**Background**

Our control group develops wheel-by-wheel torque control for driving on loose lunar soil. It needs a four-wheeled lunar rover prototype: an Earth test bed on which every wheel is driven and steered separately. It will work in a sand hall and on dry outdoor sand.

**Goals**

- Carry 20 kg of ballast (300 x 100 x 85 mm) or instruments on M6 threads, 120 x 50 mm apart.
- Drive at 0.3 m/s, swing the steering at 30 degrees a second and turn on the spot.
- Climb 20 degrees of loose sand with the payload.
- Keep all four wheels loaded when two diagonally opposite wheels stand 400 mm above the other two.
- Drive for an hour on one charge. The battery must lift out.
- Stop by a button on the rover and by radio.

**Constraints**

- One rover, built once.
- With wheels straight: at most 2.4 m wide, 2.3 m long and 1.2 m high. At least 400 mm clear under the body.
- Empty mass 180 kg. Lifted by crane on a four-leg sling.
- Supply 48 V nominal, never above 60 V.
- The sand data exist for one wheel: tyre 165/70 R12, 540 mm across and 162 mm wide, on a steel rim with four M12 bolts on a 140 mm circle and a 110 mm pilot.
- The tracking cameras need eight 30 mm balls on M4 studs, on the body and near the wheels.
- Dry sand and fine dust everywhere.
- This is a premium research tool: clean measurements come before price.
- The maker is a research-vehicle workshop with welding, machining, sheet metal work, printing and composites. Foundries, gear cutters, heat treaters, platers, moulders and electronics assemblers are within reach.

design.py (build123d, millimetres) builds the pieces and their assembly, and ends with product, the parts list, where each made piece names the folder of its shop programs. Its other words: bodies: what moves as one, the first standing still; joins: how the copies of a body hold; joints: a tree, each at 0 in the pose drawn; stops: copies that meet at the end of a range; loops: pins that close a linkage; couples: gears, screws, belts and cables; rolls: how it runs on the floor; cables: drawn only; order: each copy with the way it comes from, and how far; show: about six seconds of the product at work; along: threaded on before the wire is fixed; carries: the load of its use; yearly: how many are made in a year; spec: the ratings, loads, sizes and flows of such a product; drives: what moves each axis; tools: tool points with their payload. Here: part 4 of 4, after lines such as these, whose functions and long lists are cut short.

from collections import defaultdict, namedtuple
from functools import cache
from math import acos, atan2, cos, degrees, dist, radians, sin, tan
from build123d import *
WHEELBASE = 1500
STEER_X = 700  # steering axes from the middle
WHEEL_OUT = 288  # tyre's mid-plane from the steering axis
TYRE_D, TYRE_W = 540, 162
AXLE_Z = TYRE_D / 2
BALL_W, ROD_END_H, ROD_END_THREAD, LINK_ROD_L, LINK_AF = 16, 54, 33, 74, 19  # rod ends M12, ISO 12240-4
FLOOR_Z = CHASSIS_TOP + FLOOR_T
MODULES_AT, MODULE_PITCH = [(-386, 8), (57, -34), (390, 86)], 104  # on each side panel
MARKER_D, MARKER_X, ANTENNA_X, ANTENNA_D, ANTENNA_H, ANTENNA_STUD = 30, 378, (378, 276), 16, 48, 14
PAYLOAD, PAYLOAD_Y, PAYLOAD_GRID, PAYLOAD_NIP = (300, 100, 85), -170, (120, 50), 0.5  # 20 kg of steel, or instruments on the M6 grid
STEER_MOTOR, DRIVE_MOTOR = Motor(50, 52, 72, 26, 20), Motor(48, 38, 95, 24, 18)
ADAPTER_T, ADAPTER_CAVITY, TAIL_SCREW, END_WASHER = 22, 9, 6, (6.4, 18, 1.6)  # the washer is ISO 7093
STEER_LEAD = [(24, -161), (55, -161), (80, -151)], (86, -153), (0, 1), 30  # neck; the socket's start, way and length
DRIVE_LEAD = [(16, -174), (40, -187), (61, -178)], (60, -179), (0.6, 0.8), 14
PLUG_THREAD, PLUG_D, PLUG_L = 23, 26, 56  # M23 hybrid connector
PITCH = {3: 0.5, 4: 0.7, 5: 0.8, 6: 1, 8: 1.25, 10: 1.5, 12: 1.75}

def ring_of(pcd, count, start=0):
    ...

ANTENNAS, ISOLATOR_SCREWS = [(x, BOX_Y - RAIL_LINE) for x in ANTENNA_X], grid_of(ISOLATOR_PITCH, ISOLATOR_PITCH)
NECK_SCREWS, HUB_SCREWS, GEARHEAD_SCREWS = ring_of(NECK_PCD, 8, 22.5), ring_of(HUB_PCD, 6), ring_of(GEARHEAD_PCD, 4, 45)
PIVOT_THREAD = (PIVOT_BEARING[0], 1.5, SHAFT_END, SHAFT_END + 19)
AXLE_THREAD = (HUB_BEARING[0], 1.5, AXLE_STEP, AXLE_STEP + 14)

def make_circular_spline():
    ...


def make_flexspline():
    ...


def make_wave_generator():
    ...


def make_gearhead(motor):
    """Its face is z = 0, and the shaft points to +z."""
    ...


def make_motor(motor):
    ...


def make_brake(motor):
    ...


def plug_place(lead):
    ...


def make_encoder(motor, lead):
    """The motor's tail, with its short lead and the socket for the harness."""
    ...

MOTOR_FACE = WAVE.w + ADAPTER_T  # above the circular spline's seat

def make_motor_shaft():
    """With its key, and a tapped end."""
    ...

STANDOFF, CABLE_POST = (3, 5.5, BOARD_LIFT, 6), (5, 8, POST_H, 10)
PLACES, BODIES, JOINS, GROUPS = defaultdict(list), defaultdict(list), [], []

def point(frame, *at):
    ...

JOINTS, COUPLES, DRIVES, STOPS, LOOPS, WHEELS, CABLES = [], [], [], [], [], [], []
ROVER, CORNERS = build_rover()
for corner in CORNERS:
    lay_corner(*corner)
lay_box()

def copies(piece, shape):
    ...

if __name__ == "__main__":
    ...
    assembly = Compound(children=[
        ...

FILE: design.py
        *copies("Steering encoder", make_encoder(STEER_MOTOR, STEER_LEAD)),  # Steering encoder
        *copies("Steering motor shaft", make_motor_shaft()),  # Steering motor shaft
        *copies("Drive circular spline", make_circular_spline()),  # Drive circular spline
        *copies("Drive flexspline", make_flexspline()),  # Drive flexspline
        *copies("Drive wave generator", make_wave_generator()),  # Drive wave generator
        *copies("Drive gearhead", make_gearhead(DRIVE_MOTOR)),  # Drive gearhead
        *copies("Drive motor", make_motor(DRIVE_MOTOR)),  # Drive motor
        *copies("Drive brake", make_brake(DRIVE_MOTOR)),  # Drive brake
        *copies("Drive encoder", make_encoder(DRIVE_MOTOR, DRIVE_LEAD)),  # Drive encoder
        *copies("Drive motor shaft", make_motor_shaft()),  # Drive motor shaft
    ])


def thread(d, start, end, at=(0, 0), male=False, pitch=None):
    return {"male": male, "d": d, "pitch": pitch or PITCH[d], "from": [*at, start], "to": [*at, end]}


def shaft_thread(d, pitch, start, end):
    return thread(d, start, end, male=True, pitch=pitch)


def socket_thread(lead):
    return {"male": True, "d": PLUG_THREAD, "pitch": 1, "from": point(plug_place(lead), 0, 0, 0), "to": point(plug_place(lead), 0, 0, 8)}


def standoff_threads(size, _, high, stud):
    return thread(size, -1.5 * PITCH[size], -stud, male=True), thread(size, high, high - stud)


def made(folder, stuff, *threads):
    return {"folder": folder, "material": stuff[0], "finish": stuff[1], **({"threads": list(threads)} if threads else {})}


def bought(name, material, finish, grams, *threads):
    return {"bought": name, "material": material, "finish": finish, "grams": grams, **({"threads": list(threads)} if threads else {})}


ALU, STRONG, SHEET, PROFILE = [(f"aluminium {grade}", "aluminium") for grade in ("6061-T6", "7075-T6", "5052-H32", "6063-T6")]
ALLOY, C45, PLATE, POLISHED = ("alloy steel 42CrMo4", "steel"), ("steel C45", "zinc steel"), ("stainless steel 304", "stainless steel"), ("stainless steel 304", "chrome")
BRASS, ACETAL, ACRYLIC = ("brass C360", "brass"), ("acetal (POM)", "black plastic"), ("acrylic", "dark grey plastic")
FOAM, RUBBER, LAMINATE = ("foam", "black rubber"), ("rubber EPDM", "black rubber"), ("FR4", "green plastic")
WHEEL = "wheel with tyre 165/70 R12 on a steel rim 12 x 5J, 4 x 140"
REDUCER = "strain wave reducer, cup component set 32, 100 to 1, 137 N m, 333 N m peak, boss for 8 x M8"
# Steering: 0.38 N m x 8 x 100 x 0.57 = 173 N m at 4000 rpm and 30 deg/s; the reducer sets the rating. The wheel's pull asks up to 128 N m of it,
# and 288 where three wheels, held to 90 N m, push the fourth against a rock. Wheel: 0.5 N m x 4 x 100 x 0.6 = 120 N m at 5000 rpm and 12.5 rpm; the servo drives allow no more.
# At 225 kg with the payload, 20 degrees of sand ask 98 N m of the lower wheels.
# The brakes hold 320 and 160 N m at the joints.
STEER_GEARMOTOR = "brushless servo gear motor 50 mm, 48 V 200 W, 8 to 1, with 0.4 N m brake and encoder"
DRIVE_GEARMOTOR = "brushless servo gear motor 48 mm, 48 V 270 W, 0.5 N m at 5000 rpm, 4 to 1, with 0.4 N m brake and encoder"
STEER_ENCODER = "absolute magnetic encoder, two-track ring 56 x 70 x 8 and flanged flat read head, 5 V"
ROCKER_ENCODER = "absolute magnetic encoder, two-track ring 50 x 70 x 10 on a hub and flat read head 35 x 25 x 10, 5 V"
SPLINE_SCREW = bought("sealing cap screw M5 x 45, class 12.9, O-ring under its head", "alloy steel", "zinc steel", 8, thread(5, -23, -45, male=True))
FLEX_SCREW = bought("socket cap screw M8 x 20, class 12.9", "alloy steel", "blackened steel", 13, thread(8, 0, -20, male=True))
END_THREAD = thread(TAIL_SCREW, MOTOR_FACE, MOTOR_FACE - 13)
MODULE_THREADS = [thread(4, 0, -10, at) for at in ring_of(MODULE_PITCH, 2)]
PANEL_THREAD = thread(22, 0, -14, male=True, pitch=1.5)
SPOT_TURN = round(degrees(atan2(WHEELBASE / 2, STEER_X)))  # steering angle for a turn on the spot


def toed(angle):
    """Sets the corners for a turn on the spot; each wheel rolls along its arc as it is steered."""
    move = {}
    for end, side in CORNERS:
        ahead = angle if end == "front" else -angle
        move[f"{end} {side} steering"] = -ahead if side == "left" else ahead
        move[f"{end} {side} wheel"] = round(ahead * WHEEL_OUT / AXLE_Z)
    return move


product = {
    "name": "Four-wheel lunar rover test bed",
    "yearly": 1,
    "pieces": {
        "Belly plate": made("belly_plate", ALU),
        "Chassis wall": made("chassis_wall", ALU),
        "Bulkhead": made("bulkhead", ALU),
        "End plate": made("end_plate", ALU),
        "Pivot housing": made("pivot_housing", ALU),
        "Pivot shaft": made("pivot_shaft", STRONG, shaft_thread(*PIVOT_THREAD)),
        "Pivot spacer": made("pivot_spacer", ALU),
        "Lever spacer": made("lever_spacer", ALU),
        "Rocker lever": made("rocker_lever", STRONG),
        "Stop bar": made("stop_bar", ALLOY),
        "Differential mount": made("differential_mount", ALU),
        "Differential bar": made("differential_bar", STRONG),
        "Bar pin": made("bar_pin", ALLOY),
        "Bar spacer": made("bar_spacer", PLATE),
        "Bar cap": made("bar_cap", PLATE),
        "Link rod": made("link_rod", C45),
        "Rocker beam": made("rocker_beam", ALU),
        "Pivot block": made("pivot_block", ALU),
        "Flange sleeve": made("flange_sleeve", C45),
        "Backing plate": made("backing_plate", ALU),
        "Steering bracket": made("steering_bracket", ALU),
        "Mirrored steering bracket": made("mirrored_steering_bracket", ALU),
        "Steering housing": made("steering_housing", ALU),
        "Steering shaft": made("steering_shaft", ALLOY),
        "Seal carrier": made("seal_carrier", ALU),
        "Seal sleeve": made("seal_sleeve", ALLOY),
        "Steering drum": made("steering_drum", ALU),
        "Drum band": made("drum_band", POLISHED),
        "Steering adapter": made("motor_adapter", ALU),
        "Steering washer": made("flexspline_washer", PLATE),
        "Marker cap": made("marker_cap", BRASS),
        "Knuckle": made("knuckle", ALU),
        "Drive housing": made("drive_housing", ALU),
        "Hub neck": made("hub_neck", ALU),
        "Axle": made("axle", ALLOY, shaft_thread(*AXLE_THREAD)),
        "Coupling": made("coupling", ALLOY),
        "Hub disc": made("hub_disc", STRONG),
        "Drive adapter": made("motor_adapter", ALU),
        "Drive washer": made("flexspline_washer", PLATE),
        "Floor": made("floor", SHEET),
        "Post": made("post", PROFILE),
        "Lower end rail": made("lower_end_rail", PROFILE),
        "Upper end rail": made("upper_end_rail", PROFILE),
        "Antenna rail": made("antenna_rail", PROFILE),
        "Lower side rail": made("lower_side_rail", PROFILE),
        "Upper side rail": made("upper_side_rail", PROFILE),
        "Corner bracket": made("corner_bracket", PROFILE),
        "Upright": made("upright", PROFILE),
        "Front panel": made("front_panel", SHEET),
        "Rear panel": made("rear_panel", SHEET),
        "Side panel": made("side_panel", SHEET),
        "Lid": made("lid", SHEET),
        "Lid gasket": made("lid_gasket", FOAM),
        "Port bezel": made("port_bezel", ACETAL),
        "Port window": made("port_window", ACRYLIC),
        "Port gasket": made("port_gasket", FOAM),
        "Harness bung": made("harness_bung", RUBBER),
        "Battery mat": made("battery_mat", FOAM),
        "Battery strap": made("battery_strap", SHEET),
        "Payload strap": made("payload_strap", SHEET),
        "Front tray": made("front_tray", SHEET),
        "Rear tray": made("rear_tray", SHEET),
        "Controller board": made("controller_board", LAMINATE),
        "Belly screw": {"bought": "ISO7380 M6x12", "finish": "stainless steel"},
        "Wall screw": {"bought": "ISO7380 M6x16", "finish": "stainless steel"},
        "Pivot housing screw": {"bought": "ISO4762 M6x25", "finish": "zinc steel"},
        "Pinch screw": {"bought": "ISO4762 M8x30"},
        "Mount screw": {"bought": "ISO4762 M8x35"},
        "Deck screw": {"bought": "ISO4762 M8x20"},
        "Lip screw": {"bought": "ISO4762 M6x16"},
        "Link bolt": {"bought": "ISO4762 M12x35"},
        "Bar screw": {"bought": "ISO4762 M10x20"},
        "Flange bolt": {"bought": "ISO4762 M8x75", "finish": "zinc steel"},
        "Sunk screw": {"bought": "ISO10642 M5x12"},
        "Jam nut": {"bought": "ISO4035 M12"},
        "Eye nut": {"bought": "ISO7040 M10"},
        "Antenna nut": {"bought": "ISO4035 M10"},
        "Bracket bolt": {"bought": "ISO4762 M8x25", "finish": "zinc steel"},
        "Column screw": {"bought": "ISO4762 M6x20", "finish": "zinc steel"},
        "Carrier screw": {"bought": "ISO4762 M4x16"},
        "Drum screw": {"bought": "ISO4762 M8x35"},
        "Knuckle bolt": {"bought": "ISO4762 M8x25", "finish": "zinc steel"},
        "Gearhead screw": {"bought": "ISO4762 M5x12"},
        "Steering spline screw": SPLINE_SCREW,
        "Steering flexspline screw": FLEX_SCREW,
        "Steering end screw": {"bought": "ISO4762 M6x12"},
        "Drive housing screw": {"bought": "ISO4762 M6x20", "finish": "zinc steel"},
        "Neck screw": {"bought": "ISO4762 M5x25"},
        "Drive spline screw": SPLINE_SCREW,
        "Drive flexspline screw": FLEX_SCREW,
        "Drive end screw": {"bought": "ISO4762 M6x12"},
        "Axle end screw": {"bought": "ISO7380 M6x12", "finish": "stainless steel"},
        "Hub screw": {"bought": "ISO4762 M8x20", "finish": "zinc steel"},
        "Wheel bolt": {"bought": "ISO4017 M12x20", "finish": "zinc steel"},
        "Panel screw": {"bought": "ISO7380 M4x6", "finish": "stainless steel"},
        "Box screw": {"bought": "ISO7380 M4x8", "finish": "stainless steel"},
        "Corner screw": {"bought": "ISO7380 M4x10", "finish": "stainless steel"},
        "Fan screw": {"bought": "ISO7380 M4x12", "finish": "stainless steel"},
        "Fan nut": {"bought": "ISO10511 M4"},
        "Unit nut": {"bought": "CLINCH M4"},
        "Tray nut": {"bought": "CLINCH M5"},
        "Board nut": {"bought": "CLINCH M3"},
        "Payload nut": {"bought": "CLINCH M6"},
        "Camera screw": {"bought": "ISO4762 M4x14"},
        "Unit screw": {"bought": "ISO4762 M4x8"},
        "Board screw": {"bought": "ISO4762 M3x6"},
        "Strap screw": {"bought": "ISO4762 M6x14"},
        "Tray screw": {"bought": "ISO7380 M5x8", "finish": "stainless steel"},
        "Clip screw": {"bought": "ISO7380 M5x10", "finish": "stainless steel"},
        "Clip bolt": {"bought": "ISO7380 M5x16", "finish": "stainless steel"},
        "Clip nut": {"bought": "ISO7040 M5"},
        "Steering reader screw": {"bought": "ISO4762 M3x8"},
        "Rocker reader screw": {"bought": "ISO4762 M3x16"},
        "Dowel 8x24": {"bought": "ISO2338 8x24"},
        "Dowel 6x16": {"bought": "ISO2338 6x16"},
        "Stop pin": bought("hardened dowel pin 8 m6 x 30, steel, ISO 8734", "hardened steel, 60 HRC", "ground steel", 11.8),
        "Steering O-ring": {"bought": "ORING 107x1.5"},
        "Drive O-ring": {"bought": "ORING 107x1.5"},
        "Steering end washer": bought("large washer ISO 7093 M6", "steel", "zinc steel", 2.8),
        "Drive end washer": bought("large washer ISO 7093 M6", "steel", "zinc steel", 2.8),
        "Pivot lock nut": bought("prevailing-torque shaft nut GUK 10 with nylon insert, M50 x 1.5, 68 x 14", "steel", "zinc steel", 140, thread(50, 0, 14, pitch=1.5)),
        "Axle lock nut": bought("prevailing-torque shaft nut GUK 7 with nylon insert, M35 x 1.5, 50 x 11", "steel", "zinc steel", 65, thread(35, 0, 11, pitch=1.5)),
        "Lever key": bought("square-ended parallel key DIN6885 B 14 x 9 x 56, steel C45", "steel C45", "steel", 55),
        "Panel nut": bought("thin panel nut M22x1.5, hexagon 27, 3 thick, brass", "brass", "nickel", 7, thread(22, 0, 3, pitch=1.5)),
        "Standoff": bought("male-female hexagon standoff M3 x 10 + 6, 5.5 across flats, brass", "brass", "brass", 2.2, *standoff_threads(*STANDOFF)),
        "Cable post": bought("male-female hexagon standoff M5 x 90 + 10, 8 across flats, steel", "steel", "zinc steel", 39, *standoff_threads(*CABLE_POST)),
        "Eye bolt": bought("eye bolt DIN580 M10, 230 kg, stainless A2", "stainless steel 304", "stainless steel", 93, thread(10, 0, -17, male=True)),
        "Pivot bearing outer ring": bought("ball bearing 6210-2RS C3, 50 x 90 x 20", "bearing steel", "ground steel", 230),
        "Pivot bearing inner ring": bought("ball bearing 6210-2RS C3, 50 x 90 x 20", "bearing steel", "ground steel", 230),
        "Bar bearing outer ring": bought("double-row angular contact ball bearing 3207-2RS C3, 35 x 72 x 27", "bearing steel", "ground steel", 220),
        "Bar bearing inner ring": bought("double-row angular contact ball bearing 3207-2RS C3, 35 x 72 x 27", "bearing steel", "ground steel", 220),
        "Steering bearing outer ring": bought("crossed roller bearing 50 x 80 x 13, split outer ring, 20.9 kN", "bearing steel", "ground steel", 157),
        "Steering bearing inner ring": bought("crossed roller bearing 50 x 80 x 13, split outer ring, 20.9 kN", "bearing steel", "ground steel", 113),
        "Hub bearing outer ring": bought("taper roller bearing 32007, 35 x 62 x 18", "bearing steel", "ground steel", 75),
        "Hub bearing inner ring": bought("taper roller bearing 32007, 35 x 62 x 18", "bearing steel", "ground steel", 150),
        "Pivot seal": bought("rotary shaft seal 58 x 80 x 8, NBR", "rubber", "black rubber", 40),
        "Steering seal": bought("rotary shaft seal 60 x 80 x 8, NBR", "rubber", "black rubber", 39),
        "Hub seal": bought("rotary shaft seal 45 x 62 x 8, NBR", "rubber", "black rubber", 24),
        "Rod end": bought("rod end M12, male, right-hand, bore 12, 19 kN", "zinc steel", "zinc steel", 59, thread(12, -ROD_END_H, ROD_END_THREAD - ROD_END_H, male=True)),
        "Rod end ball": bought("rod end M12, male, right-hand, bore 12, 19 kN", "bearing steel", "chrome", 26),
        "Stop bush": bought("polyurethane sleeve 30 x 70 for a 20 mm bar, 95 Shore A", "polyurethane rubber", "black rubber", 34),
        "Tie mount": bought("self-adhesive saddle 20 x 20 for a cable tie", "pa66", "light grey plastic", 2),
        "Wheel cable clip": bought("rubber-lined steel P-clip for a 18 mm cable, 12 wide, M5", "steel", "black rubber", 9),
        "Steering cable clip": bought("rubber-lined steel P-clip for a 14 mm cable, 12 wide, M5", "steel", "black rubber", 8),
        "Encoder cable clip": bought("rubber-lined steel P-clip for a 5 mm cable, 12 wide, M5", "steel", "black rubber", 5),
        "Cable duct": bought("self-adhesive cable trunking 60 x 40 with lid, 400 long", "PVC", "grey plastic", 160),
        "Beam grommet": bought("rubber grommet 34 x 28 x 4", "rubber", "black rubber", 7),
        "Side grommet": bought("rubber grommet 70 x 62 x 1.5", "rubber", "black rubber", 28),
        "Floor grommet": bought("slit rubber grommet 16 x 6 x 3", "rubber", "black rubber", 1.7),
        "Rim": bought(WHEEL, "steel", "silver paint", 3800),
        "Tyre": bought(WHEEL, "rubber", "black rubber", 5200),
        "Steering encoder ring": bought(STEER_ENCODER, "steel", "blackened steel", 85),
        "Steering reader": bought(STEER_ENCODER, "aluminium", "black paint", 16),
        "Rocker encoder ring": bought(ROCKER_ENCODER, "steel", "blackened steel", 165),
        "Rocker reader": bought(ROCKER_ENCODER, "aluminium", "black paint", 20),
        "Motor plug": bought("hybrid motor plug M23, keyed, 60 V 30 A, gland for 14 to 18 mm cable", "zinc", "black plastic", 110, thread(PLUG_THREAD, 0, 9, pitch=1)),
        "Marker": bought("tracking marker, 30 mm ball on an M4 stud", "ABS", "light grey plastic", 12, thread(4, 0, -7, male=True)),
        "Antenna": bought("stub antenna 2.4 GHz, M10 stud", "ABS", "light grey plastic", 20, thread(10, 0, -ANTENNA_STUD, male=True)),
        "Battery": bought("lithium iron phosphate battery 48 V 30 Ah, 15 cells, with protection, thermistor and two handles", "ABS", "dark blue plastic", 15000),
        "Servo drive": bought("servo drive 48 V 15 A, CAN, with encoder inputs and brake output", "aluminium", "black paint", 320),
        "Inertial unit": bought("inertial unit 5 V, serial", "aluminium", "orange paint", 60),
        "Main fuse": bought("fuse 58 V 60 A in its holder", "PA6", "black plastic", 70),
        "Contactor": bought("contactor 48 V 100 A, coil 24 V 4 W, with mirror contact", "PA6", "black plastic", 350),
        "Precharge resistor": bought("wirewound resistor 47 ohm 50 W in an aluminium housing", "aluminium", "aluminium", 35),
        "Branch fuses": bought("fuse holder, 3 separate ways of 58 V: 15 A, 5 A and 15 A", "PA6", "black plastic", 60),
        "Fuse block": bought("fuse block, 8 ways of 58 V 15 A, with minus bus", "PA6", "black plastic", 330),
        "Data logger": bought("data logger 24 V 6 W", "aluminium", "aluminium", 260, *MODULE_THREADS),
        "CAN hub": bought("isolated CAN hub, 5 ports, with 24 V feed-through", "aluminium", "grey paint", 200, *MODULE_THREADS),
        "Radio": bought("radio 2.4 GHz 24 V 3 W, with two-pole stop relay", "aluminium", "grey paint", 240, *MODULE_THREADS),
        "Converter": bought("isolated converter 48 V to 24 V 150 W", "aluminium", "black paint", 400, *MODULE_THREADS),
        "Shunt clamp": bought("shunt regulator 56 V 50 W", "aluminium", "black paint", 300, *MODULE_THREADS),
        "Stop button": bought("emergency stop button 22 mm, 40 mm head, twist release, 2 NC, 24 V 6 A", "PA6", "red plastic", 55, PANEL_THREAD),
        "Isolator": bought("battery isolator switch 60 V 200 A, flange 72 x 72, two M10 studs", "PA6", "red plastic", 210, *[thread(4, 0, -10, at) for at in ISOLATOR_SCREWS]),
        "Charge socket": bought("charge socket, 2 poles, keyed, 60 V 15 A", "zinc", "nickel", 45, PANEL_THREAD),
        "Fan": bought("axial fan 80 x 80 x 25, 24 V 2.4 W, 64 m3/h, with dust filter", "PBT-GF30", "black plastic", 80),
        "Outlet filter": bought("fine-dust filter mat 80 x 80 x 5 with self-adhesive rim", "foam", "black rubber", 3),
        "Camera": bought("camera 5 V 2 W, with lens and flange", "aluminium", "black paint", 210),
        "Steering circular spline": bought(REDUCER, "cast iron", "grey steel", 445),
        "Steering flexspline": bought(REDUCER, "alloy steel", "bright steel", 178),
        "Steering wave generator": bought(REDUCER, "bearing steel", "bright steel", 267),
        "Steering gearhead": bought(STEER_GEARMOTOR, "stainless steel 304", "stainless steel", 460, *[thread(5, 0, -10, at) for at in GEARHEAD_SCREWS]),
        "Steering motor": bought(STEER_GEARMOTOR, "stainless steel 304", "stainless steel", 700),
        "Steering brake": bought(STEER_GEARMOTOR, "stainless steel 304", "stainless steel", 170),
        "Steering encoder": bought(STEER_GEARMOTOR, "stainless steel 304", "stainless steel", 150, socket_thread(STEER_LEAD)),
        "Steering motor shaft": bought(STEER_GEARMOTOR, "steel C45", "steel", 85, END_THREAD),
        "Drive circular spline": bought(REDUCER, "cast iron", "grey steel", 445),
        "Drive flexspline": bought(REDUCER, "alloy steel", "bright steel", 178),
        "Drive wave generator": bought(REDUCER, "bearing steel", "bright steel", 267),
        "Drive gearhead": bought(DRIVE_GEARMOTOR, "stainless steel 304", "stainless steel", 330, *[thread(5, 0, -10, at) for at in GEARHEAD_SCREWS]),
        "Drive motor": bought(DRIVE_GEARMOTOR, "stainless steel 304", "stainless steel", 900),
        "Drive brake": bought(DRIVE_GEARMOTOR, "stainless steel 304", "stainless steel", 160),
        "Drive encoder": bought(DRIVE_GEARMOTOR, "stainless steel 304", "stainless steel", 120, socket_thread(DRIVE_LEAD)),
        "Drive motor shaft": bought(DRIVE_GEARMOTOR, "steel C45", "steel", 85, END_THREAD),
    },
    "bodies": {"chassis": BODIES["chassis"], **BODIES},
    "joins": JOINS,
    "joints": JOINTS,
    "stops": STOPS,
    "loops": LOOPS,
    "couples": COUPLES,
    "drives": DRIVES,
    "rolls": {"along": [0, -1, 0], "wheels": WHEELS},
    "tools": [{"on": "Floor-1", "at": [0, PAYLOAD_Y, FLOOR_Z], "payload_kg": 20}],  # ballast under the two straps, or instruments on the M6 grid
    "carries": [{"on": ["Floor-1"], "newtons": 200}],
    # 48 V, 60 A: battery, main fuse, isolator, two contactors in series, fuse block; 15 A to each of the eight servo drives.
    # Precharge: 47 ohm bridges the second contactor. The first closes on 1.1 A; the second follows when the drives report 90 % on their links, after 0.5 s.
    # Branch fuses: 15 A from the charge socket, behind the main fuse; 5 A to the converter, ahead of the contactors; 15 A to the shunt clamp, behind them.
    # Each drive feeds its motor, brake and motor encoder through one hybrid cable; a steering drive also reads its absolute encoder.
    # 24 V, 6 A: converter to the controller; from there radio, logger, fan and the two CAN hubs, which feed the drives' logic.
    # Two 24 V stop channels, each through one contact of the stop button and one of the radio's relay: 2.2 A to the first contactor's coil and,
    # by the hubs, to the eight brakes; 0.2 A to the second contactor's coil. Their mirror contacts in series show a weld, and bar the next start.
    # 5 V, 1 A, made on the controller: camera, inertial unit and both rocker encoders.
    "cables": CABLES,
    "order": GROUPS + ROVER.steps,
    "show": [
        {"move": {"roll": 600}, "seconds": 2},
        {"move": toed(SPOT_TURN), "seconds": 1.6},
        {"move": toed(0), "seconds": 1.6},
        {"move": {"roll": 0}, "seconds": 2},
    ],
    "spec": {
        "grams": 180000,
        "size": [2 * (STEER_X + WHEEL_OUT) + TYRE_W, WHEELBASE + TYRE_D, None],
        "volts": 48,
        "loads": [{"joint": joint, "newton_metres": torque} for joint, torque in (("left rocker", 800), ("front left steering", 300), ("front left wheel", 120))],
    },
}
